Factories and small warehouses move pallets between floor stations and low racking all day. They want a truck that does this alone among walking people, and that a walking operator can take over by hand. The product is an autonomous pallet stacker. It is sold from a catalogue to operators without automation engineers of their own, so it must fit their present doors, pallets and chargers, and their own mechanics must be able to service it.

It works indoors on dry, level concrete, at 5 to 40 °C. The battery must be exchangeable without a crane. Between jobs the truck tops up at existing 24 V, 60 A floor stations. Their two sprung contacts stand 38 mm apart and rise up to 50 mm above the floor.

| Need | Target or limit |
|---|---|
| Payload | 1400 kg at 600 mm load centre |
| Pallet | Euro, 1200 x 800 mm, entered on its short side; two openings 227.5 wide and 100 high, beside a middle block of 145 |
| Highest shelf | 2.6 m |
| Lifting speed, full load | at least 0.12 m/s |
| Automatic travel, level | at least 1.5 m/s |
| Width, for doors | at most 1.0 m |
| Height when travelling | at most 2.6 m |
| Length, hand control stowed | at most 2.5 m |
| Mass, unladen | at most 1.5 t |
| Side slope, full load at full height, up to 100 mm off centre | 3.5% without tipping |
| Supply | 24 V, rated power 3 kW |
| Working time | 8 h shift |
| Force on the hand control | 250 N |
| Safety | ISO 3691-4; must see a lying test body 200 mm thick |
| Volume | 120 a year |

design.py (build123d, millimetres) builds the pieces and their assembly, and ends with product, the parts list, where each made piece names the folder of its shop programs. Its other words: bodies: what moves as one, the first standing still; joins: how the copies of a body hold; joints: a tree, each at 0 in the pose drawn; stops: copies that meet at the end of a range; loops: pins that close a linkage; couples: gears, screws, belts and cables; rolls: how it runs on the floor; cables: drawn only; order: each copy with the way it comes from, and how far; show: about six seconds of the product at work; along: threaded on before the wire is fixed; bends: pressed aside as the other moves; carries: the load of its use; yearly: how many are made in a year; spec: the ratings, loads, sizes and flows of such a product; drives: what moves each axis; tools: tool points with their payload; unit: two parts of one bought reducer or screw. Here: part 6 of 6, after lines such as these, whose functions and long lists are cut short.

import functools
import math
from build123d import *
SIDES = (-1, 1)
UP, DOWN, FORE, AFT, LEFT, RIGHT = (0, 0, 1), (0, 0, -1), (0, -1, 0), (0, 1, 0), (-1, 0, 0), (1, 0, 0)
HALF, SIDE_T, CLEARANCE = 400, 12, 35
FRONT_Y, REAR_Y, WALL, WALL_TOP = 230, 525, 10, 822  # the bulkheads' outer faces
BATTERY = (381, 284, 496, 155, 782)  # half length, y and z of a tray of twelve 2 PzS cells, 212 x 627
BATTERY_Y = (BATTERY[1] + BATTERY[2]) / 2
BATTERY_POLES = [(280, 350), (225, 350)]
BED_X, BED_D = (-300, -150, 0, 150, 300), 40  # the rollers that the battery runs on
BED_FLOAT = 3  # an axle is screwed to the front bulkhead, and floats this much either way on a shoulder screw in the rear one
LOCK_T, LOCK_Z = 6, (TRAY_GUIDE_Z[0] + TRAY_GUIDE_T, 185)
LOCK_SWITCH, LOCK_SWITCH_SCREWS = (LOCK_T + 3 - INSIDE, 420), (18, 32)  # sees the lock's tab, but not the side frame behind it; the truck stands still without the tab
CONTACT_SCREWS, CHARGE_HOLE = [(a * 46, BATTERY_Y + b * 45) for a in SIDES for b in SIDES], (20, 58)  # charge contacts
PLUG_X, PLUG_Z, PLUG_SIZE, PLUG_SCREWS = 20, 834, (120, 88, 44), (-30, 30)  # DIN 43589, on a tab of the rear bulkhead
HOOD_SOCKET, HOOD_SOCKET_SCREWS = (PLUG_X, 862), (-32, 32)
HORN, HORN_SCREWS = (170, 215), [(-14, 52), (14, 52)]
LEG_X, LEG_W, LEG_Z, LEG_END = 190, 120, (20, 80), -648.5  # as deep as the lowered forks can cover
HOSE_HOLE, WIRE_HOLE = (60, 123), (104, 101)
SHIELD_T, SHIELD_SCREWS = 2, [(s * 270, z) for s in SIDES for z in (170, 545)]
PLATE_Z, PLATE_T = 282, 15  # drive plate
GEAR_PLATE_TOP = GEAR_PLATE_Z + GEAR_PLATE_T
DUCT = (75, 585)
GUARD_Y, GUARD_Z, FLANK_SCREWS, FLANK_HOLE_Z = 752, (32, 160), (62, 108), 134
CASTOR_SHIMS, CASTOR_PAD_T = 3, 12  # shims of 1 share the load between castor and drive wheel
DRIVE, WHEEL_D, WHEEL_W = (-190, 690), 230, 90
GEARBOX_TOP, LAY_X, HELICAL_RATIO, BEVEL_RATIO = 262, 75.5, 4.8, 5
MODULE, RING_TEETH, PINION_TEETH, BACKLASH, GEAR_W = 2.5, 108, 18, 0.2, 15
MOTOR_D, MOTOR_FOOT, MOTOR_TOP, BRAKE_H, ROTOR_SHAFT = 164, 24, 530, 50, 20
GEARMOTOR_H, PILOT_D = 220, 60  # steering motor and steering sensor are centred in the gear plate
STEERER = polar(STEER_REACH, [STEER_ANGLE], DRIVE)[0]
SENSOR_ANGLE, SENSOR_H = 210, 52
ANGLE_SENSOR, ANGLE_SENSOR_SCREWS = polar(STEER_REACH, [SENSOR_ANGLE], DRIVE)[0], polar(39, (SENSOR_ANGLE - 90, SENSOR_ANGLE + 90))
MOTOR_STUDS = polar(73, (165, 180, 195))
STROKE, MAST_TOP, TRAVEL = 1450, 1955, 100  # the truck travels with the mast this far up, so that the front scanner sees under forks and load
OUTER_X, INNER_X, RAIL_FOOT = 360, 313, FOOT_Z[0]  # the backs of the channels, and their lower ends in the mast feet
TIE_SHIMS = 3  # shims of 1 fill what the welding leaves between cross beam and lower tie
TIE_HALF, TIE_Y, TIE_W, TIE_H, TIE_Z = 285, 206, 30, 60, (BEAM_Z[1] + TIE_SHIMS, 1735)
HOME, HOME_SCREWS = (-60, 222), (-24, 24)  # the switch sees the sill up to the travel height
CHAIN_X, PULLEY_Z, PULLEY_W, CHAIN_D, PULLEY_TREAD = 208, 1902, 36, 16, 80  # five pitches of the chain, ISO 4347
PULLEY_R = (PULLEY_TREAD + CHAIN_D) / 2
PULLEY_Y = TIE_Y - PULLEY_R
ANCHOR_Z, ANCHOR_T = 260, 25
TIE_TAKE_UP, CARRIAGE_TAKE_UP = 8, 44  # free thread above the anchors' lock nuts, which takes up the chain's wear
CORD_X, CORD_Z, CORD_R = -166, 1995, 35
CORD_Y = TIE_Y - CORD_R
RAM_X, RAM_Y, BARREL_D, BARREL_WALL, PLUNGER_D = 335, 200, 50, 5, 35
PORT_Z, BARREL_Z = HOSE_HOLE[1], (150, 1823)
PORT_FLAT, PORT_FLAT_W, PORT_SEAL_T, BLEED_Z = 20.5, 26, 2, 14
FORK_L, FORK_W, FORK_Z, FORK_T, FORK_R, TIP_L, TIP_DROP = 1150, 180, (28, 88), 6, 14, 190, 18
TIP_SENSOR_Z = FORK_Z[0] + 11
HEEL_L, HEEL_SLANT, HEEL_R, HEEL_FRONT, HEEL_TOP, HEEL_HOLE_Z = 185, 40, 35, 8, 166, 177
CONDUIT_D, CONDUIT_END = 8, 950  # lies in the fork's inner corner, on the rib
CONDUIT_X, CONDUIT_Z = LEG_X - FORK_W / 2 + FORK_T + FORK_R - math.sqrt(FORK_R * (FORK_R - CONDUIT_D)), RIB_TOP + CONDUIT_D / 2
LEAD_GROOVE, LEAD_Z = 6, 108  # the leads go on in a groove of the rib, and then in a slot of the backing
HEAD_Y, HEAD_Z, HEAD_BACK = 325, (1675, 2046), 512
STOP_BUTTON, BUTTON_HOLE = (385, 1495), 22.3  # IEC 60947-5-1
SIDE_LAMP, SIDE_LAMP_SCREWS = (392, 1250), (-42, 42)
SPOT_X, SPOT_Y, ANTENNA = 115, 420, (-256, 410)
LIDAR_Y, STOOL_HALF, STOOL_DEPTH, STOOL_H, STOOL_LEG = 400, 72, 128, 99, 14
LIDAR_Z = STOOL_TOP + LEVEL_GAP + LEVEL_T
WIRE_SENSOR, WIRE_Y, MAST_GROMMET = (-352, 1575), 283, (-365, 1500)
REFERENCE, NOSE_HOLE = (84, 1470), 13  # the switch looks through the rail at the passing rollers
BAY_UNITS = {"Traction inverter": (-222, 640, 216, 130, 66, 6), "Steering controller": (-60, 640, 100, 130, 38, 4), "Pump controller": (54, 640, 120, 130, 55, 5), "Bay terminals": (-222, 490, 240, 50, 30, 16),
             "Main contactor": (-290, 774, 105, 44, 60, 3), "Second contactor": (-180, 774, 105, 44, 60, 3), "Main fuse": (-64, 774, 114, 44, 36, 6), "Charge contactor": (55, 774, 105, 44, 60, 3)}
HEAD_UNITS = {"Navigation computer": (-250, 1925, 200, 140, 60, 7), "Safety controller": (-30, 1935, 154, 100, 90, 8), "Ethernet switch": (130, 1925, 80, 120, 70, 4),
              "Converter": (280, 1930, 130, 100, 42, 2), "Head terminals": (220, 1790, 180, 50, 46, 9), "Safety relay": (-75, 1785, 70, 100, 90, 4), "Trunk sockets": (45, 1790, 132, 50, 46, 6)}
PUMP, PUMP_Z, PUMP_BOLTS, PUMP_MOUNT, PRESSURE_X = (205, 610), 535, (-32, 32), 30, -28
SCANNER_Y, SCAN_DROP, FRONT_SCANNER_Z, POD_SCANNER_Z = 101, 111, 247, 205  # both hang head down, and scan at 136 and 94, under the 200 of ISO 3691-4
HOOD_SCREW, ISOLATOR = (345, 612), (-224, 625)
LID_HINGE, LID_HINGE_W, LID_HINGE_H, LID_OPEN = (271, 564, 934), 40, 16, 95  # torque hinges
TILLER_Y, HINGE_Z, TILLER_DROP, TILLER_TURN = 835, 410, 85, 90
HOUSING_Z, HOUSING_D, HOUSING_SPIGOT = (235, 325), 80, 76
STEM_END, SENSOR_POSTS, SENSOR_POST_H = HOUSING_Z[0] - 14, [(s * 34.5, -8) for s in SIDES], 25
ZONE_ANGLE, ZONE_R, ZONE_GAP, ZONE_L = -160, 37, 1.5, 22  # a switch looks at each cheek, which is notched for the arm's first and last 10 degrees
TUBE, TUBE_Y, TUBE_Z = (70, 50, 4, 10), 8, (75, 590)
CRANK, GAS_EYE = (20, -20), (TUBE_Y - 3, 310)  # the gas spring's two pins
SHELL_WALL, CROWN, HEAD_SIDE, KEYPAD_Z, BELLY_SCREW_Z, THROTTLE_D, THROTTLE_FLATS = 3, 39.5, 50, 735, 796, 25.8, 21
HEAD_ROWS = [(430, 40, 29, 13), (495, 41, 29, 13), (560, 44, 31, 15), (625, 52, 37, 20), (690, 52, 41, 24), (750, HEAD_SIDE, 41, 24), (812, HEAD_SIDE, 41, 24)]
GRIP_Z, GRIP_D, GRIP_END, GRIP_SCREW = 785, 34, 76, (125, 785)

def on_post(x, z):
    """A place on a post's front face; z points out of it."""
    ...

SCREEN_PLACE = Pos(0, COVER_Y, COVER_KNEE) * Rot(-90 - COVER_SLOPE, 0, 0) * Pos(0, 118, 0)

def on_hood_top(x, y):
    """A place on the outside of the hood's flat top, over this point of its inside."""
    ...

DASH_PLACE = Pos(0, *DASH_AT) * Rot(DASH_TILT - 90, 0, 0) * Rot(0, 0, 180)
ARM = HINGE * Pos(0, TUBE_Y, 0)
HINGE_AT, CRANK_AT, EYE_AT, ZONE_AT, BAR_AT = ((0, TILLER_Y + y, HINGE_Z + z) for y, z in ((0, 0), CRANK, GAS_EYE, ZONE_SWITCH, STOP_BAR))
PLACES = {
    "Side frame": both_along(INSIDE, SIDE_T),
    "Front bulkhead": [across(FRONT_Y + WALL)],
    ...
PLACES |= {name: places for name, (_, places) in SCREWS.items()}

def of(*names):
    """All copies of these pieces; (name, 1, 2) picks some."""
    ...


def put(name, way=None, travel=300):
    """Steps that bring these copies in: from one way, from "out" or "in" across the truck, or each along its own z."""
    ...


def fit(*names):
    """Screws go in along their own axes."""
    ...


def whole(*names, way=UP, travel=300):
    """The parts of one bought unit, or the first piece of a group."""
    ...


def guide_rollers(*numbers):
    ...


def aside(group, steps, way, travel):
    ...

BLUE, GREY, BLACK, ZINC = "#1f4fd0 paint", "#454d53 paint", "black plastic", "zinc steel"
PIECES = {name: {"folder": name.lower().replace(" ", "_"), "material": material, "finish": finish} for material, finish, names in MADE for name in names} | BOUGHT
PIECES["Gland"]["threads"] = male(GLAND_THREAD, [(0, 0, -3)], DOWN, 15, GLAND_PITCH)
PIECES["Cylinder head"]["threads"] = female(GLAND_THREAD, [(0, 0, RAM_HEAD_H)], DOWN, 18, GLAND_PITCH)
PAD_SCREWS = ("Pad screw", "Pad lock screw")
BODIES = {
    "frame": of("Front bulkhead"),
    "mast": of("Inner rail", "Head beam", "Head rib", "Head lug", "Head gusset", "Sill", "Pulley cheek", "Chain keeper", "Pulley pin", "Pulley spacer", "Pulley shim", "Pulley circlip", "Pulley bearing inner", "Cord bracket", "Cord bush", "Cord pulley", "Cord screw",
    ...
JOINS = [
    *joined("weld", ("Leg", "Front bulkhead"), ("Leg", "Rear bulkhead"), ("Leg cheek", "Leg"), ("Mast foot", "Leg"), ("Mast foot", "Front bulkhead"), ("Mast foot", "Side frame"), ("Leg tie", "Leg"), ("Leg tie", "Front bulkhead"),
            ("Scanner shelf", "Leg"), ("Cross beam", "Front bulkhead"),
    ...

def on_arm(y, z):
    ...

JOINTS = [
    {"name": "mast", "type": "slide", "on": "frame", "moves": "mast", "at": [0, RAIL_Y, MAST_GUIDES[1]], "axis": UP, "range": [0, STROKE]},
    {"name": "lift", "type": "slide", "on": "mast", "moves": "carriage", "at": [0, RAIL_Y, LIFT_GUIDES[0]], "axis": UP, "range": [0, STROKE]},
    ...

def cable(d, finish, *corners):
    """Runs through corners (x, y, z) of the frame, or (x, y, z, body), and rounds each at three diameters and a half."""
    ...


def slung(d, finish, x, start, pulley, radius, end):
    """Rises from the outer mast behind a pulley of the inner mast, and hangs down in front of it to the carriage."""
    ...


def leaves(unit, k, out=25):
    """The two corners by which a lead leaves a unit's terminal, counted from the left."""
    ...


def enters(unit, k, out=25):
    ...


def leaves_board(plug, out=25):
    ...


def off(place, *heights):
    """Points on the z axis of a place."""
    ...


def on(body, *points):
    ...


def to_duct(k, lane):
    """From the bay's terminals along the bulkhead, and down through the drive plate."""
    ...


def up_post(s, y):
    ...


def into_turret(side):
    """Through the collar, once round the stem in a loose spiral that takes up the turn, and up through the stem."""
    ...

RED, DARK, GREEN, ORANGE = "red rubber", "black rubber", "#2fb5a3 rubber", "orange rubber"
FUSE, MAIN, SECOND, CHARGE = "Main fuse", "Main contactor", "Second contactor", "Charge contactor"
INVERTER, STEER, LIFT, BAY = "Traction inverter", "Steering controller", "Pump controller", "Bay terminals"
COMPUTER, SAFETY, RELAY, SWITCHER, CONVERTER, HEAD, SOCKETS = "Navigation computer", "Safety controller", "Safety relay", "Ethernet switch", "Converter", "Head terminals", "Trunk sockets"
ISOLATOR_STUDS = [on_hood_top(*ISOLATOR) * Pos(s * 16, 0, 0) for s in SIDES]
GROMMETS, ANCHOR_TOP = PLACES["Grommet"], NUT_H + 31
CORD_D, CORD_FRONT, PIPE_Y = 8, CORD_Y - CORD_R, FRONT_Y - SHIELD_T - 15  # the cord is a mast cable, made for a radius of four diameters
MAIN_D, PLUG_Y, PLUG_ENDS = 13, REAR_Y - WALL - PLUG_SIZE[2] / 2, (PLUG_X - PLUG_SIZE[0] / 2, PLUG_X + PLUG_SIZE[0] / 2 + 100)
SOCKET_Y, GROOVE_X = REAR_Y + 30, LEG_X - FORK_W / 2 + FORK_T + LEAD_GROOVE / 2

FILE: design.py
# Rails
#   B+    battery, 24 V 250 Ah, through the 320 A plug, the 250 A fuse and two 350 A contactors in series; 50 mm2 leads.
#         The controllers share a limit of 300 A from the battery over CAN, and the truck only creeps while it lifts.
#   S+    24 V from behind the contactors, through the 40 A fuse, to the steering controller; 6 mm2 leads
#   C+    24 V through the 20 A fuse and the hood's isolator to the bay's terminals, 10 A a way; from there up the right post to the converter
#   E+    24 V 8 A from the converter to the head's terminals; 5 V 0.5 A is made from it on the interface board. All rails share the battery's minus.
#   charge  60 A from the contacts under the floor, through the charge contactor and the 80 A fuse; 16 mm2 leads. A charger by hand takes the battery's half of the plug.
# Loads and inputs
#   traction motor, 250 A peak in each phase: inverter, three 25 mm2 leads with a slack loop; its brake, 1.3 A: inverter, through the safety relay
#   steering motor, 40 A peak, with its encoder: steering controller, one hybrid cable
#   pump motor, 160 A: pump controller, two 25 mm2 leads; lowering valve, 1 A: its valve output, through the safety relay
#   pressure sensor: pump controller, which shuts the lowering valve when the carriage's weight leaves the chains
#   tiller keypad, throttle, belly switch and angle sensor, key switch, gauge, horn (2 A), charge contactor's coil: controllers, by way of the bay's terminals, C+
#   computer, safety controller and relay, switch, screen, lidar, interface board: E+; side lamps, spots, pallet and tip sensors: interface board
#   safety controller: both stop buttons, draw-wire encoder and reference switch; up the left post, with CAN, both scanners, both flank sensors, traction encoder,
#         steering sensor, home switch, lock switch, both zone switches and the contactors' mirror contacts
# Stops
#   A scanner, flank sensor, lock switch or stop button drops the safety relay. Its instant path shuts the lowering valve, and the inverter brakes on a ramp of 1 m/s2
#   while the steering keeps its power and its course. At standstill, after 2 s, or as soon as the traction encoder shows the ramp missed, the delayed paths drop both
#   contactors and the brake (stop category 1, IEC 60204-1). The brake's 12 N m are 2.5 kN at the tyre, less than it grips, so a power cut doesn't lock the wheel either.
#   The relay's feedback contact and the mirror contacts must have closed before it pulls in again.
#   By hand, the zone switches stop the truck with the arm up or right down; a lowered arm ends automatic travel.
#   The steering sensor checks the steering motor's encoder, and chooses the scanners' fields; beyond 30 degrees, where a flank leads, the truck runs at 0.3 m/s.
#   Automatic travel needs the mast at its travel height, where the front scanner sees; above or below that the truck only creeps, to take or leave a pallet.
CABLES = [
    # the carriage's cord, and the leaf chains
    *[slung(CHAIN_D, "blackened steel", x, [["frame", [x, TIE_Y, TIE_Z[1] + TIE_H + TIE_TAKE_UP + ANCHOR_TOP], UP]], (PULLEY_Y, PULLEY_Z), PULLEY_R,
            [["carriage", [x, PULLEY_Y - PULLEY_R, ANCHOR_Z + ANCHOR_T + CARRIAGE_TAKE_UP + ANCHOR_TOP], DOWN]]) for x in (-CHAIN_X, CHAIN_X)],
    slung(CORD_D, DARK, CORD_X,
          cable(CORD_D, DARK, *leaves_board("pallet", 26), (-230, 415, 1704), (-335, 415, 1704), (-335, 365, 1600), *off(GROMMETS[0], -45, 45), (-290, 258, 1590), (-285, TIE_Y + 8, 1620), (CORD_X, TIE_Y + 6, 1640), (CORD_X, TIE_Y, 1720), (CORD_X, TIE_Y, 1820))["through"],
          (CORD_Y, CORD_Z), CORD_R, cable(CORD_D, DARK, *on("carriage", (CORD_X, CORD_FRONT, 420), (CORD_X, CORD_FRONT, 215), (CORD_X + 8, 58, 175), (-145, 52, LEAD_Z + 6), (-80, 52, LEAD_Z + 6), (-50, 36, LEAD_Z + 6), (0, 36, LEAD_Z + 6), (0, 34, 90)))["through"]),
    *[cable(4, DARK, *on("carriage", (s * LEG_X, 46 - FORK_L, TIP_SENSOR_Z), (s * LEG_X, 90 - FORK_L, TIP_SENSOR_Z), (s * (CONDUIT_X + 16), -CONDUIT_END - 50, 60), (s * CONDUIT_X, -CONDUIT_END - 16, CONDUIT_Z),
                         (s * CONDUIT_X, -HEEL_L - 14, CONDUIT_Z), (s * GROOVE_X, -HEEL_L + 6, CONDUIT_Z), (s * GROOVE_X, 54, CONDUIT_Z), (s * 78, 54, LEAD_Z - 5), (s * 56, 27, LEAD_Z - 5), (s * 14, 27, LEAD_Z - 5), (s * 14, 27, 90))) for s in SIDES],
    {"d": 1, "finish": "steel", "through": [["frame", list((on_post(*WIRE_SENSOR) * Pos(0, 32, 37)).position), UP], ["mast", [WIRE_SENSOR[0], WIRE_Y, MAST_TOP], UP]]},
    # oil
    cable(16, DARK, (PUMP[0] - 73, PUMP[1], PUMP_Z), (DUCT[0], PUMP[1], PUMP_Z), (DUCT[0], DUCT[1] - 12, 400), (DUCT[0], DUCT[1] - 12, 250), (HOSE_HOLE[0], 600, HOSE_HOLE[1]), (HOSE_HOLE[0], FRONT_Y - SHIELD_T, HOSE_HOLE[1])),
    *[cable(12, ZINC, (HOSE_HOLE[0] + s * 26, PIPE_Y, PORT_Z), (s * 160, PIPE_Y, PORT_Z), (s * 220, RAM_Y, PORT_Z), (s * (RAM_X - PORT_FLAT - PORT_SEAL_T - 32), RAM_Y, PORT_Z)) for s in SIDES],
    # B+
    *[cable(MAIN_D, finish, (x, y, BATTERY[4]), (x, y, top), (x + out, PLUG_Y, z), (PLUG_ENDS[1], PLUG_Y, z))
      for (x, y), finish, top, z, out in zip(BATTERY_POLES, (RED, DARK), (PLUG_Z + 20, PLUG_Z), (PLUG_Z + 20, PLUG_Z - 20), (0, 10))],
    cable(MAIN_D, RED, (PLUG_ENDS[0], PLUG_Y, PLUG_Z + 20), (-90, PLUG_Y, PLUG_Z + 20), (-80, 615, PLUG_Z + 36), *enters(FUSE, 4, 55)),
    cable(MAIN_D, RED, *leaves(FUSE, 1, 90), *enters(MAIN, 3, 66)),
    cable(MAIN_D, RED, *leaves(MAIN, 1, 90), *enters(SECOND, 1, 90)),
    cable(MAIN_D, RED, *leaves(SECOND, 3, 46), *enters(INVERTER, 6, 46)),
    cable(10, RED, *leaves(INVERTER, 6, 36), *enters(LIFT, 3, 47)),
    cable(MAIN_D, DARK, (PLUG_ENDS[0], PLUG_Y, PLUG_Z - 20), (-105, PLUG_Y - 5, PLUG_Z - 20), (-168, PLUG_Y - 5, PLUG_Z + 10), (-168, 690, PLUG_Z + 10), *enters(INVERTER, 5, 100)),
    cable(10, DARK, *leaves(INVERTER, 5, 70), *enters(LIFT, 2, 81)),
    cable(5, RED, *leaves(SECOND, 3, 20), *enters(FUSE, 2, 44)),
    cable(5, RED, *leaves(FUSE, 3, 30), *enters(STEER, 1, 30)),
    cable(5, DARK, *leaves(LIFT, 2, 22), (-10, 608, 715), *enters(STEER, 2, 39)),
    cable(7, RED, *leaves(FUSE, 6, 50), *enters(CHARGE, 1, 26)),
    *[cable(7, finish, *start, (x, y, 400), (x, y, PLATE_Z - 15), (x + 22, y - 14, 180), (x + 22, y - 14, CHARGE_HOLE[1] + up), (CHARGE_HOLE[0], y - 14, CHARGE_HOLE[1] + up), (CHARGE_HOLE[0], BATTERY_Y + 60, CHARGE_HOLE[1] + up))
      for finish, start, x, y, up in ((RED, [*leaves(CHARGE, 3, 25), (122, 610, 730), (122, 590, 560)], 100, 576, 3.6), (DARK, [*leaves(LIFT, 2, 32), (100, 600, 555)], 95, 566, -3.6))],
    *[cable(10, ORANGE, *leaves(INVERTER, k, 45), (-318 + 20 * k, 655, 760), (-318 + 18 * k, 735, 740), *on("drive unit", (DRIVE[0] + x, DRIVE[1] + y, MOTOR_TOP + 100), (DRIVE[0] + x, DRIVE[1] + y, MOTOR_TOP + 16))) for k, (x, y) in enumerate(MOTOR_STUDS, 2)],
    cable(9, ORANGE, *leaves(STEER, 3, 42), (*STEERER, GEAR_PLATE_TOP + GEARMOTOR_H + 50), (*STEERER, GEAR_PLATE_TOP + GEARMOTOR_H)),
    *[cable(10, finish, *leaves(LIFT, k, out), (leaves(LIFT, k)[0][0] + 20, 586 + out, top), (PUMP[0] + x, PUMP[1], top), (PUMP[0] + x, PUMP[1], PUMP_Z + 251)) for k, finish, x, out, top in ((4, DARK, 25, 100, 850), (5, RED, -25, 55, 830))],
    # C+ and the bay's signals
    cable(5, RED, *leaves(FUSE, 5, 30), (-35, 590, 845), (-35, SOCKET_Y - 15, HOOD_SOCKET[1]), (HOOD_SOCKET[0] - 26, SOCKET_Y - 15, HOOD_SOCKET[1])),
    cable(7, DARK, (HOOD_SOCKET[0] - 15, SOCKET_Y - 12, HOOD_SOCKET[1] - 13), (HOOD_SOCKET[0] - 15, SOCKET_Y - 12, 822), (0, 606, 818), (-20, 612, 740), (-113, 615, 720), (-113, 612, 660), *enters(BAY, 16, 35)),
    cable(5, DARK, *leaves(INVERTER, 5, 18), (-176, 604, 560), *enters(BAY, 12, 34)),
    cable(5, DARK, *leaves(MAIN, 2, 20), (-336, 612, 730), (-336, 606, 560), *enters(BAY, 2, 32)),
    cable(5, DARK, *leaves(SECOND, 2, 20), (-112, 607, 735), (-112, 605, 565), *enters(BAY, 15, 30)),
    cable(5, DARK, *leaves(CHARGE, 2, 20), (-5, 598, 735), (-8, 594, 560), (-112, 583, 556), *enters(BAY, 15, 22)),
    cable(4, DARK, *off(PLACES["Pressure sensor"][0], 48, 72), (120, 730, 610), *enters(LIFT, 1, 110)),
    cable(4, DARK, *to_duct(14, 5), (70, 545, HORN[1]), (110, REAR_Y + 11, HORN[1]), (HORN[0] - 22, REAR_Y + 11, HORN[1])),
    cable(4, DARK, *to_duct(13, 6), (90, 548, 170), (WIRE_HOLE[0] + 4, 560, WIRE_HOLE[1]), (WIRE_HOLE[0] + 4, 190, WIRE_HOLE[1]), (WIRE_HOLE[0] + 4, 190, 180), (0, 205, HOME[1]), (HOME[0] + 17, 205, HOME[1])),
    cable(6, DARK, *leaves(INVERTER, 1), (-312, 622, 560), *enters(BAY, 3)),
    cable(6, DARK, *leaves(STEER, 4), (-22, 594, 572), (-125, 591, 570), *enters(BAY, 14, 30)),
    cable(6, DARK, *leaves(LIFT, 1), (6, 640, 600), (-110, 640, 600), (-150, 586, 560), *enters(BAY, 13)),
    cable(5, DARK, *leaves(LIFT, 1, 90), (130, 690, 600), (300, 680, 600), (290, PUMP[1] - 20, 600), (290, PUMP[1] - 20, PUMP_Z + 19)),
    cable(6, DARK, *leaves(BAY, 4), (-305, 670, 560), (-305, 760, 620), (-200, 755, 690), *on("drive unit", (*DRIVE, 690), (*DRIVE, MOTOR_TOP + BRAKE_H + 32))),
    cable(5, DARK, *leaves(BAY, 5), (-290, 640, 520), (-292, 775, 570), (-190, 770, 660), *on("drive unit", (DRIVE[0] + 35, DRIVE[1] + 35, 650), (DRIVE[0] + 35, DRIVE[1] + 35, MOTOR_TOP + BRAKE_H))),
    cable(6, DARK, *to_duct(12, 0), (WIRE_HOLE[0] - 2, 575, WIRE_HOLE[1]), (WIRE_HOLE[0] - 2, 195, WIRE_HOLE[1]), (75, 175, 96), (75, 135, 96), (75, 135, FRONT_SCANNER_Z - 45), (51, 135, FRONT_SCANNER_Z - 45)),
    cable(6, DARK, *to_duct(10, 2), (70, 876, POD_SCANNER_Z + 25), (0, 876, POD_SCANNER_Z + 25), (0, 935, POD_SCANNER_Z + 25), (0, 935, POD_SCANNER_Z)),
    cable(4, DARK, *to_duct(11, 1), (340, 600, PLATE_Z - 26), (345, GUARD_Y, PLATE_Z - 26), (345, GUARD_Y, FLANK_HOLE_Z), (419, GUARD_Y, FLANK_HOLE_Z), (419, GUARD_Y, 118)),
    cable(4, DARK, *leaves(BAY, 2), (-355, 600, 400), (-358, 770, 400), (-358, 770, 200), (-345, GUARD_Y, FLANK_HOLE_Z), (-419, GUARD_Y, FLANK_HOLE_Z), (-419, GUARD_Y, 118)),
    cable(4, DARK, *leaves(BAY, 3, 40), (*ANGLE_SENSOR, 450), (*ANGLE_SENSOR, GEAR_PLATE_TOP + SENSOR_H)),
    cable(4, DARK, *to_duct(9, 3), (80, 585, 190), (WIRE_HOLE[0] + 2, 585, WIRE_HOLE[1] + 4.5), (WIRE_HOLE[0] + 2, 480, WIRE_HOLE[1] + 4.5), (84, LOCK_SWITCH[1], 99), (LOCK_SWITCH[0] + 40, LOCK_SWITCH[1], 99)),
    cable(4, DARK, *to_duct(8, 4), (50, 700, 170), (0, TILLER_Y, 170), (0, TILLER_Y, HOUSING_Z[0] - SENSOR_POST_H - 14)),
    *[cable(3, DARK, *into_turret(s), *on("turret", (s * 4.2, TILLER_Y - 2, 378), (s * 2, ZONE_AT[1], ZONE_AT[2] - 14), (s * 2, *ZONE_AT[1:]), (s * (TUBE[0] / 2 - ZONE_GAP - ZONE_L), *ZONE_AT[1:]))) for s in SIDES],
    # behind the hinge's pin, so that lowering the arm slackens it
    cable(5, DARK, *into_turret(0), *on("turret", (3, TILLER_Y + 4, 378), (15, TILLER_Y + 5, 392), (15, TILLER_Y + 12, 406), (15, TILLER_Y + 12, 422)),
          *on("tiller", (19, TILLER_Y - 6, 500), (19, TILLER_Y - 6, 960), (0, TILLER_Y + TUBE_Y, HINGE_Z + KEYPAD_Z), (0, TILLER_Y + TUBE_Y - CROWN, HINGE_Z + KEYPAD_Z))),
    *[cable(3, DARK, *on("tiller", *[tuple((ARM * Pos(p)).position) for p in (*start, (x, -10, KEYPAD_Z), (x, -CROWN, KEYPAD_Z))]))
      for x, start in (*[(s * 3.5, [(s * (HEAD_SIDE - 6), 0, GRIP_Z), (s * 28, 0, GRIP_Z), (s * 24, 12, KEYPAD_Z + 12)]) for s in SIDES], (0, [(0, 10, HEAD_ROWS[-1][0] - 23), (0, 10, KEYPAD_Z + 24)]))],
    # the hood's leads end in one plug, which is pulled through the open lid
    *[cable(4, DARK, *off(PLACES[name][0], -24, -50), (s * 70, 660, 890), (HOOD_SOCKET[0] + s * 18, 600, HOOD_SOCKET[1]), (HOOD_SOCKET[0] + s * 18, SOCKET_Y, HOOD_SOCKET[1])) for name, s in (("Gauge", 1), ("Key switch", -1))],
    *[cable(5, RED, *off(stud, -72, -92), (-190, 650 + s * 6, 856), (-130, 650 + s * 6, 905), (HOOD_SOCKET[0] + s * 5, 620, 900), (HOOD_SOCKET[0] + s * 5, 590, HOOD_SOCKET[1]), (HOOD_SOCKET[0] + s * 5, SOCKET_Y, HOOD_SOCKET[1]))
      for s, stud in zip(SIDES, ISOLATOR_STUDS)],
    # the two trunks
    cable(10, DARK, *leaves(BAY, 1, 45), (-352, 606, 620), (-350, 550, 760), *up_post(-1, 425), (-320, 462, 1797), *enters(SOCKETS, 1, 74)),
    cable(7, RED, *leaves(BAY, 16, 50), (-100, 625, 570), (-40, 670, 640), (-20, 690, 740), (20, 680, 824), (130, 550, 824), (230, 550, 812), (350, 550, 800), *up_post(1, 425), (320, 450, 1765), (150, 450, 1765), *enters(SOCKETS, 6, 55)),
    # E+ and the head's signals
    cable(7, RED, *leaves(SOCKETS, 5, 70), (300, 450, 1880), *enters(CONVERTER, 2, 50)),
    cable(7, DARK, *leaves(SOCKETS, 2, 70), *enters(SAFETY, 4, 30)),
    cable(7, DARK, *leaves(SOCKETS, 3, 90), *enters(RELAY, 4, 40)),
    cable(5, DARK, *leaves(SOCKETS, 4, 30), (-20, 412, 1866), (-200, 436, 1866), *enters(COMPUTER, 2, 36)),
    cable(5, DARK, *leaves(RELAY, 1, 22), *enters(SAFETY, 1, 22)),
    cable(7, RED, *leaves(CONVERTER, 1, 36), *enters(HEAD, 8, 32)),
    cable(5, DARK, *leaves(HEAD, 1), (-20, 425, 1856), (-160, 430, 1856), *enters(COMPUTER, 7, 30)),
    cable(5, DARK, *leaves(HEAD, 2, 35), (40, 455, 1880), *enters(SAFETY, 8)),
    cable(5, DARK, *leaves(HEAD, 4, 50), *enters(SWITCHER, 4)),
    cable(5, DARK, *leaves(HEAD, 3, 20), (60, 390, 1848), *leaves_board("supply", 20)[::-1]),
    cable(6, GREEN, *leaves(COMPUTER, 6, 90), *enters(SWITCHER, 1, 80)),
    cable(6, GREEN, *leaves(SAFETY, 7, 40), *enters(SWITCHER, 2, 60)),
    cable(5, DARK, *leaves_board("bus", 14), (-200, 425, 1840), *enters(COMPUTER, 5)),
    cable(7, DARK, *leaves(COMPUTER, 4, 45), *off(SCREEN_PLACE, -70, -30)),
    cable(4, DARK, *leaves(COMPUTER, 3, 40), (ANTENNA[0], ANTENNA[1] + 20, 2005), (*ANTENNA, 2015), (*ANTENNA, HEAD_Z[1])),
    *[cable(5, GREEN, (s * 16, LIDAR_Y + 88, LIDAR_Z + 45), (s * 16, reach, LIDAR_Z + 70), (s * 16, reach - 80, low), (s * 3, LIDAR_Y, low - 10), (s * 3, LIDAR_Y, 2012), *more)
      for s, reach, low, more in ((-1, 650, 2126, [(150, 450, 2012), *enters(SWITCHER, 3, 38)]), (1, 620, 2100, [(215, 430, 2018), *enters(HEAD, 5, 40)]))],
    *[cable(5, DARK, (s * (HALF - 28), *STOP_BUTTON), (s * 345, *STOP_BUTTON), (s * 345, STOP_BUTTON[0], 1720), (s * 320, 445, 1750), (s * 140, 470, 1880), *enters(SAFETY, k, 35)) for s, k in ((-1, 3), (1, 6))],
    *[cable(4, DARK, (s * HALF, *SIDE_LAMP), (s * 376, *SIDE_LAMP), (s * 376, 412, 1330), (s * 376, 412, 1708), (x, 412, 1708), *leaves_board(plug, 18)[::-1]) for s, x, plug in ((-1, -256, "left lamp"), (1, -140, "right lamp"))],
    *[cable(4, DARK, *off(at, 14, 45), (-190, 400, 1720), *leaves_board("spots", 16)[::-1]) for at in PLACES["Spot lamp"]],
    cable(4, DARK, tuple((on_post(*WIRE_SENSOR) * Pos(0, -22, 25)).position), (WIRE_SENSOR[0] - 4, 284, 1535), *off(GROMMETS[0] * Pos(0, 5, 0), 30, -35), (-362, 365, 1640), (-362, 415, 1860), (-170, 470, 1900), *enters(SAFETY, 2, 42)),
    cable(4, DARK, (OUTER_X + 20, REFERENCE[0] + 20, REFERENCE[1]), (OUTER_X + 20, 240, REFERENCE[1]), *off(GROMMETS[1], 30, -40), (362, 370, 1640), (362, 400, 1740), (330, 485, 1900), *enters(SAFETY, 5, 55)),
]

THROUGH_PORTAL = [[0, 0, 425], [0, 900, 0]]  # up between the posts, and out over the tiller
OVER_SKIRT = [[0, 0, 80], [0, 450, 0]]
ORDER = [
    # the chassis is welded and painted
    *put("Front bulkhead", UP), *put("Leg", DOWN, 80), *put("Leg cheek", UP, 80), *put("Mast foot", UP, 80), *put("Leg tie", DOWN, 80), *put("Scanner shelf", UP), *put("Cross beam", FORE), *put("Battery floor", AFT), *put("Rear bulkhead", AFT),
    *put("Front guide", LEFT, 800), *put("Rear guide", LEFT, 800), *put("Battery stop", RIGHT, 60),
    *put("Side frame", "out"), *put("Ledge", UP), *put("Drive plate", AFT), *put("Turret collar", UP), *put("Stop arc", UP), *put("Castor post", DOWN), *put("Castor pad", DOWN), *put("Skirt", AFT, 420), *put("Cover bracket", UP), *put("Hinge bracket", UP),
    # the battery's rollers rise through the floor's gap, the outer ones first
    *[{"put": of(("Bed axle", k), ("Bed roller", k)), "path": [[0, BED_FLOAT / 2, 0], *([[-BED_X[k - 1], 0, 0]] if BED_X[k - 1] else []), [0, 0, -160]]} for k in (1, 5, 2, 4, 3)], *fit("Bed screw"), *put("Bed bolt", None, 32),
    *[{"put": of(name), "path": [[0, 0, 90], [-100, 0, 0]]} for name in ("Lock switch", "Lock switch screw")],
    *put("Charge contacts", DOWN, 80), *fit("Contact screw"), *put("Horn", AFT, 60), {"put": of("Horn screw"), "path": [[0, 50, 0], [0, 0, -320]]}, *whole("Battery plug", "Plug handle", travel=120), *fit("Plug screw"),
    # load rollers and castor
    *[step for k in (1, 2) for step in aside(f"bogie {k}", [
        *[step for r in (2 * k - 1, 2 * k) for step in aside(f"roller {r}", [
            *put(("Load roller", r), UP), *[step for b, way in ((2 * r - 1, LEFT), (2 * r, RIGHT)) for step in whole(("Roller bearing inner", b), ("Roller bearing outer", b), way=way, travel=30)],
            *put(("Roller axle", r), RIGHT, 130), *put(("Roller spacer", 2 * r - 1, 2 * r), None, 30)], UP, 100)],
        *put(("Bogie link", 2 * k - 1), LEFT, 30), *put(("Bogie link", 2 * k), RIGHT, 30), *put(("Axle shim", *range(4 * k - 3, 4 * k + 1)), None, 20), *put(("Axle circlip", *range(4 * k - 3, 4 * k + 1)), None, 20)], UP, 100)],
    *put("Bogie washer", UP, 80), *put(("Bogie shim", 1, 2, 3, 4), UP, 80), *put("Bogie pin", "out", 160), *put(("Bogie shim", 5, 6, 7, 8), None, 20), *put("Bogie circlip", None, 20),
    *put("Bulkhead grommet", None, 20), *put("Collar grommet", None, 20), *[step for k in range(1, CASTOR_SHIMS + 1) for step in put(("Castor shim", k), DOWN, 180)],
    *whole("Castor plate", "Castor fork", "Castor wheel", way=DOWN, travel=180), *fit("Castor bolt"),
    # the rear scanner, then the tiller's bearing
    *put("Pod bracket", AFT), *whole(("Scanner", 2), ("Scanner window", 2), way=AFT), *fit("Rear scanner screw"), *put("Pod grommet", None, 20), *put("Pod", AFT), *fit("Pod screw"),
    *aside("tiller bearing", [
        *put("Tiller housing", UP), *whole(("Stem bearing inner", 1), ("Stem bearing outer", 1), way=DOWN, travel=30), *put("Stem spacer", UP, 80),
        *whole(("Stem bearing inner", 2), ("Stem bearing outer", 2), travel=30), *put("Tiller stem", UP, 120), *put("Stem circlip", None, 30),
        *put("Sensor magnet", None, 20), *put("Sensor post", None, 30), *put("Tiller sensor", DOWN, 40), *fit("Tiller sensor screw")], DOWN, 340), *fit("Housing bolt"),
    # drive, steering and controllers
    *[{"put": of(name), "path": OVER_SKIRT} for name in ("Gear plate pad", "Gear plate", "Gear plate bolt")],
    *aside("drive unit", [
        *whole("Gearbox case", "Gearbox pinion", "Gearbox layshaft", "Gearbox output"), *put("Drive wheel", LEFT, 200), *put("Wheel nut", None, 70), *put("Ring gear", UP, 40), *whole("Slewing inner", "Slewing outer", travel=40), *fit("Ring bolt")], DOWN, 320),
    *fit("Slewing bolt"), *aside("steering gear", [*whole("Steering motor", "Steering shaft"), *put("Steering pinion", DOWN, 40), *put("Pinion circlip", None, 20)], UP, 700), *fit("Gearmotor bolt"),
    {"put": of("Steering sensor", "Sensor gear"), "path": OVER_SKIRT}, *fit("Steering sensor screw"),
    {"group": "panel", "steps": [*put("Controller panel", AFT), *[step for name in BAY_UNITS for step in put(name, AFT, 80)], *fit("Bay unit screw")]},
    {"put": ["@panel"], "path": [[0, 0, 92], [0, 46, 0], [0, 0, 28], [0, 450, 0]]}, *fit("Panel screw"),
    *whole("Traction stator", "Traction rotor", travel=700), *put("Motor bolt", UP, 400), *whole("Brake", "Brake disc", travel=400), *fit("Brake bolt"), *put("Traction encoder", UP, 400), *fit("Encoder screw"),
    {"put": of("Hood socket"), "path": [[0, 10, 0], [0, 0, 200]]}, *fit("Socket screw"),
    # pump, shield and front scanner
    *put("Pump mount", AFT, 420), *aside("power pack", [*whole("Valve block", "Pump motor", "Oil tank"), *put("Tank clamp", AFT, 130), *fit("Pump tie"), *put("Pressure sensor", None, 30)], AFT, 420),
    {"put": of("Pump bolt"), "path": [[0, -160, 0], [0, 0, 420]]},
    {"put": of("Shield"), "path": [[0, -11, 0], [0, 0, 6.5], [0, -100, 0]]}, *fit("Shield screw"), *put("Shield grommet", None, 20), *put("Tee", FORE, 100), *fit("Tee screw"), *put("Home switch", FORE, 60), *fit("Home screw"),
    *aside("front scanner", [*put("Scanner bridge", UP), *whole(("Scanner", 1), ("Scanner window", 1), way=DOWN, travel=180), *fit("Front scanner screw")], UP, 200), *fit("Bridge screw"),
    # outer mast and cylinders
    {"group": "outer mast", "steps": [
        *put("Left outer rail", UP), *put("Right outer rail", UP), *put("Shoe", AFT, 120), *put("Collar", AFT, 100), *put("Tie gusset", AFT, 100), *put("Lower tie", AFT, 100), *put("Upper tie", AFT, 100), *put("Guard strip", FORE, 40), *put("Lifting eye", UP), *put("Mast stiffener", "out", 60), *put("Doubler", "out", 60),
        *put("Switch plate", RIGHT, 60), *put("Mast guard", FORE, 150), *put("Guard washer", None, 10), *fit("Guard screw"), *put("Reference switch", RIGHT, 60), *fit("Switch screw"), *put("Cord clamp", UP, 60), *fit("Clamp screw")]},
    {"put": ["@outer mast"], "path": [[0, -260, 0], [0, 0, 300]]},
    *[{"put": of(("Shoe bolt", k)), "path": [[0, 0, 70], [inward, 0, 0], [0, -300, 0]]} for k, inward in ((2, 100), (1, 2), (4, -100), (3, -2))],
    *[step for k in range(1, TIE_SHIMS + 1) for step in put(("Tie shim", k, k + TIE_SHIMS), FORE, 40)], {"put": of("Tie bolt"), "path": [[0, 0, 350], [0, 900, 0]]},

    # a cylinder is lifted over the chassis, and leaves its saddles backward
    *[step for k in (1, 2) for step in [{"group": f"cylinder {k}", "steps": [
        *put(("Barrel", k), UP), *put(("Cylinder base", k), DOWN, 40), *put(("Cylinder head", k), UP, 40), *put(("Barrel liner", k), DOWN, 1750),
        *aside(f"plunger {k}", [*put(("Plunger", k), UP), *put(("Piston", k), DOWN, 40), *fit(("Piston bolt", k))], UP, 1600),
        *aside(f"gland {k}", [*put(("Gland", k), UP), *put(("Gland ring", k), DOWN, 30), *put(("Rod seal", k), UP, 30), *put(("Wiper", k), UP, 30)], UP, 140)]},
        {"put": [f"@cylinder {k}"], "path": [[0, 0, 870], [0, 200, 0]]}]],
    *put("Collar strap", AFT, 100), *fit("Collar screw", "Stiffener screw", "Doubler screw"), *put("Seat cup", UP, 30), *put("Seat ball", UP, 30),
    *put("Port seal", None, 20), *put("Burst valve", None, 20), *put("Bleed nipple", None, 20),
    *put(("Anchor lock nut", 1, 2), UP, 60), *put(("Chain anchor", 1, 2), UP, 200), *put(("Anchor nut", 1, 2), DOWN, 40), *put(("Anchor jam nut", 1, 2), DOWN, 40),
    # the carriage runs into the inner mast from below, and both into the outer mast from above
    *aside("inner mast", [
        *put("Inner rail", UP), *put("Sill", AFT, 60), *put("Head lug", AFT, 120), *put("Head gusset", AFT, 120), *put("Head beam", AFT, 100), *put("Head rib", DOWN, 60), *put("Pulley cheek", FORE, 200), *put("Chain keeper", UP, 60), *put("Cord bracket", UP, 100), *put(("Stub pin", 1, 2, 3, 4), None, 40),
        *guide_rollers(1, 2, 3, 4), *put(("Guide circlip", 1, 2, 3, 4), None, 20), *put(("Side pad", 1, 2, 3, 4), None, 20), *[step for name in PAD_SCREWS for step in put((name, 1, 2, 3, 4), None, 45)],
        *[step for k in (1, 2) for step in aside(f"pulley {k}", [
            *put(("Chain pulley", k), UP), *[step for b, way in ((2 * k - 1, LEFT), (2 * k, RIGHT)) for step in whole(("Pulley bearing inner", b), ("Pulley bearing outer", b), way=way, travel=30)]], UP, 120)],
        *put("Pulley spacer", UP, 80), *put(("Pulley shim", 1, 2, 3, 4), UP, 80), *put("Pulley pin", "in", 80), *put(("Pulley shim", 5, 6, 7, 8), None, 8), *put("Pulley circlip", None, 8), *put("Cord pulley", UP, 100), *put("Cord bush", LEFT, 40), *fit("Cord screw", "Keeper screw"),
        *aside("carriage", [
            *put("Apron", UP), *put("Backing", AFT, 60),
            *[step for k in (1, 2) for step in aside(f"fork {k}", [
                *put(("Fork", k), UP), *put(("Fork conduit", k), DOWN, 80), *put(("Fork rib", 2 * k - 1, 2 * k), DOWN, 150), *put(("Heel gusset", 2 * k - 1, 2 * k), AFT, 280), *put(("Fork tip", k), FORE, 60)], FORE, 60)],
            *put("Roller arm", AFT, 60), *put("Anchor lug", AFT, 150),
            *put(("Stub pin", 5, 6, 7, 8), None, 40), *guide_rollers(5, 6, 7, 8), *put(("Guide circlip", 5, 6, 7, 8), None, 20), *put(("Side pad", 5, 6, 7, 8), None, 20),
            *[step for name in PAD_SCREWS for step in put((name, 5, 6, 7, 8), None, 45)],
            *put("Tip sensor", None, 50), {"put": of("Tip nut"), "path": [[0, 45, 0], [0, 0, -60]]}, *put("Pallet sensor", AFT, 60), *fit("Pallet sensor screw"), *put("Cord tensioner", UP, 100), *fit("Tensioner screw"),
            *put(("Anchor lock nut", 3, 4), UP, 60), *put(("Chain anchor", 3, 4), UP, 300), *put(("Anchor nut", 3, 4), DOWN, 80), *put(("Anchor jam nut", 3, 4), DOWN, 80)], DOWN, 500),
        *put("Stop block", DOWN, 60), *fit("Stop screw")], UP, 2000),
    *put("Plunger washer", UP, 20), *put("Plunger bolt", UP, 60),
    # the front scanner's bridge is set in its slots and tightened; then side covers and guards
    *put("Wing spacer", None, 30), *put("Left wing", LEFT, 60), *put("Right wing", RIGHT, 60), *put(("Cover washer", 7, 8, 9, 10), None, 10), *fit("Wing screw"),
    *[step for k, s in enumerate(SIDES, 1) for step in aside(f"bumper {k}", [*put(("Bumper", k), UP), *put(("Bumper lug", k), "in", 20)], (s, 0, 0), 60)],
    *fit("Bumper screw"), *put("Sensor guard", "out", 60), *put("Flank sensor", "out", 60), *fit("Flank screw"),
    # tiller
    *aside("turret", [*put("Turret base", UP), *put("Stop lug", DOWN, 20), *put("Clevis", UP, 60), *put("Zone switch", None, 30), *put("Zone nut", None, 15), *put("Stop buffer", UP, 20)], UP, 100), *fit("Stem bolt"),
    *aside("arm", [
        *put("Tiller tube", UP), *put("Tiller cheek", "out", 40), *put("Stop bar", RIGHT, 90), *put("Tiller bush", "in", 12),
        *aside("gas spring", [*whole("Gas tube", "Gas rod"), *put("Eye sleeve", RIGHT, 50), *put("Crank sleeve", RIGHT, 50)], DOWN, 400), *put("Eye pin", RIGHT, 80), *put("Eye shim", None, 10), *put("Eye clip", AFT, 40)], AFT, 150),
    *put(("Tiller shim", 1, 2), FORE, 20), *put("Tiller pin", RIGHT, 120), *put("Crank pin", RIGHT, 120), *put(("Tiller shim", 3, 4), None, 10), *put("Crank shim", None, 10), *put("Crank clip", AFT, 60), *put("Tiller clip", AFT, 80), *put("Turret cover", UP, 660), *fit("Turret screw"),
    *put(("Arm shell", 1), FORE, 36), *put(("Arm shell", 2), AFT, 40), *put("Rear shell", AFT, 40),
    *[step for k in (1, 2) for step in whole(("Throttle hub", k), ("Throttle wing", k), way=FORE, travel=50)], *put("Belly switch", UP, 40),
    *aside("front shell", [*put("Front shell", FORE), *put("Keypad", FORE, 30), *fit("Keypad screw")], FORE, 50), *put("Tube screw", None, 16), *put("Grip screw", None, 40), *fit("Belly screw"),
    # portal
    *put("Deck cap", UP, 100),
    *[step for k, side, s in ((1, "Left", -1), (2, "Right", 1)) for step in aside(f"post {k}", [
        *put(f"{side} post", UP), *put(("Post foot", k), DOWN, 40), *put(("Post back", k), AFT, 120), *put(("Post top", k), UP, 40), *put(("Liner tab", *range(6 * k - 5, 6 * k + 1)), (-s, 0, 0), 40),
        *whole(("Stop button", k), ("Stop knob", k), way=(s, 0, 0), travel=50), *put(("Panel nut", k), None, 120), *put(("Post plug", k), None, 20),
        *put(("Side lamp", k), None, 30), *fit(("Lamp screw", 2 * k - 1, 2 * k)), *put(("Grommet", k), None, 20), *([*put("Wire sensor", None, 40), *fit("Wire sensor screw")] if k == 1 else [])], (s, 0, 0), 300)],
    *fit("Portal bolt"),
    *aside("head", [
        *put("Head shell", UP), *put("Head side", "out", 40), *put("Weld nut", None, 10),
        *aside("rack", [*put("Rack", UP), *[step for name in HEAD_UNITS for step in put(name, AFT, 100)], *fit("Head unit screw"), *put("Standoff", None, 20), *put("Interface board", AFT, 40), *fit("Board screw")], AFT, 220),
        *fit("Rack screw"), *put("Spot lamp", DOWN, 40), *put("Antenna", UP, 40), *put(("Stud nut", 1, 2, 3), None, 16), *put(("Grommet", 3), None, 20),
        *aside("lidar", [
            *whole("Lidar", "Lidar window"), *put("Level plate", DOWN, 40), *fit("Lidar screw"), *put("Level spacer", DOWN, 40), *put("Stool", DOWN, 60), *fit("Level screw")], UP, 60), *fit("Stool screw")], UP, 420),
    *fit("Head bolt"), *[{"put": of(f"{side} post liner"), "path": [[-s * 20, 0, 0], [0, 400, 0]]} for side, s in (("Left", -1), ("Right", 1))], *fit("Liner screw"),
    *aside("head cover", [*put("Head cover", UP), *put("Cover cheek", "out", 40), *put("Screen", None, 60), *fit("Screen screw")], AFT, 120), *fit("Cover screw"),
    # hood, lid and battery go on last, and so come off first
    {"group": "hood", "steps": [
        *put("Hood", UP), *aside("dash", [*put("Dash", None, 60), *put("Dash rim", None, 20)], Plane(DASH_PLACE).z_dir, 60), *fit("Dash screw"), *put("Dash washer", None, 12), *put("Dash nut", None, 12), *put("Key switch", None, 50), *put("Gauge", None, 50), *put(("Stud nut", 4, 5), None, 24),
        *whole("Isolator", way=-Plane(on_hood_top(*ISOLATOR)).z_dir, travel=60), *put(("Panel nut", 3), None, 40), *put("Isolator knob", None, 40)]},
    {"put": ["@hood"], "path": [[0, 0, 560], [0, -95, 0], [0, 0, 130], [-900, 0, 0]]}, *put(("Cover washer", 5, 6), None, 10), *fit("Hood screw"),
    *[step for k in (1, 2) for step in whole(("Hinge base", k), ("Hinge leaf", k), travel=60)], *[{"put": of(name), "path": THROUGH_PORTAL} for name in ("Hinge screw", "Lid")], *put(("Cover washer", 1, 2, 3, 4), None, 10), *fit("Lid screw"),
    *put("Battery", LEFT, 820), {"put": of("Battery lock"), "turn": {"at": [0, REAR_Y - WALL - 2, LOCK_Z[1]], "axis": LEFT, "angle": 50}, "path": [[0, -30, 0], [-40, 0, 0]]},
]

PAYLOAD, LOAD_CENTRE = 1400, 600
product = {
    "name": "Autonomous pallet stacker",
    "yearly": 120,
    "pieces": PIECES,
    "bodies": BODIES,
    "joins": JOINS,
    "joints": JOINTS,
    "stops": [
        {"joint": "mast", "at": 0, "between": ["Sill-1", "Shoe-1"]}, {"joint": "mast", "at": STROKE, "between": ["Piston-1", "Gland-1"]},
        *[{"joint": "tiller", "at": a, "between": ["Stop bar-1", "Clevis-1"]} for a in (0, TILLER_DROP)],
        *[{"joint": "tiller turn", "at": s * TILLER_TURN, "between": ["Stop lug-1", "Stop arc-1"]} for s in SIDES],
        {"joint": "lid", "at": 0, "between": ["Lid-1", "Front bulkhead-1"]}, {"joint": "lid", "at": LID_OPEN, "between": ["Hinge leaf-1", "Hinge base-1"]},
    ],
    "loops": [{"between": ["gas rod", "turret"], "at": on_arm(*CRANK), "axis": RIGHT}],
    "couples": [
        {"follows": "lift", "drive": "mast", "ratio": 1, "cable": True},
        {"follows": "pinion", "drive": "steering", "ratio": -RING_TEETH / PINION_TEETH, "between": ["Steering pinion-1", "Ring gear-1"]},
        {"follows": "sensor gear", "drive": "steering", "ratio": -RING_TEETH / PINION_TEETH, "between": ["Sensor gear-1", "Ring gear-1"]},
        {"follows": "layshaft", "drive": "traction", "ratio": BEVEL_RATIO, "between": ["Gearbox layshaft-1", "Gearbox output-1"], "unit": True},
        {"follows": "rotor", "drive": "layshaft", "ratio": -HELICAL_RATIO, "between": ["Gearbox pinion-1", "Gearbox layshaft-1"], "unit": True},
    ],
    "bends": [["Stop buffer-1", "Stop bar-1"]],
    "rolls": {"along": FORE, "wheels": [["traction", "Drive wheel-1"], ["castor wheel", "Castor wheel-1"], *[[f"roller {k}", f"Load roller-{k}"] for k in (1, 2, 3, 4)]]},
    "drives": [
        # 2.3 kW at 3300 rpm is 6.7 N m, through 24:1 at 95%
        {"joint": "traction", "by": ["Traction stator-1", "Traction rotor-1"], "rated": 150, "peak": 400, "speed": 830, "brake": True},
        # 300 W at 3000 rpm is 0.95 N m, through 50:1 and 6:1 at 75%
        {"joint": "steering", "by": ["Steering motor-1", "Steering shaft-1"], "rated": 200, "peak": 400, "speed": 60},
        {"joint": "mast", "by": ["Barrel-1", "Plunger-1"], "rated": 36500, "peak": 40400, "speed": 69, "brake": True},
    ],
    # the load centre lies midway between the two forks
    "tools": [{"on": "Fork-1", "at": [0, -LOAD_CENTRE, FORK_Z[1]], "payload_kg": PAYLOAD}],
    "carries": [{"on": of("Fork"), "newtons": round(PAYLOAD * 9.81)}],
    "cables": CABLES,
    "order": ORDER,
    "show": [{"move": {"mast": TRAVEL}, "seconds": 0.4}, {"move": {"roll": 700}, "seconds": 1}, {"move": {"mast": STROKE}, "seconds": 1.6}, {"move": {"mast": TRAVEL}, "seconds": 1.4}, {"move": {"roll": 0}, "seconds": 1},
             {"move": {"steering": 70, "tiller": 45}, "seconds": 0.6}, {"move": {"steering": 0, "tiller": 0, "mast": 0}, "seconds": 0.6}],
    "spec": {"grams": 1200000, "volts": 24, "watts": 3000, "run_hours": 8,
             "loads": [{"in": "Barrel-1", "bar": 210}, {"joint": "tiller", "newtons": 250}]},
}
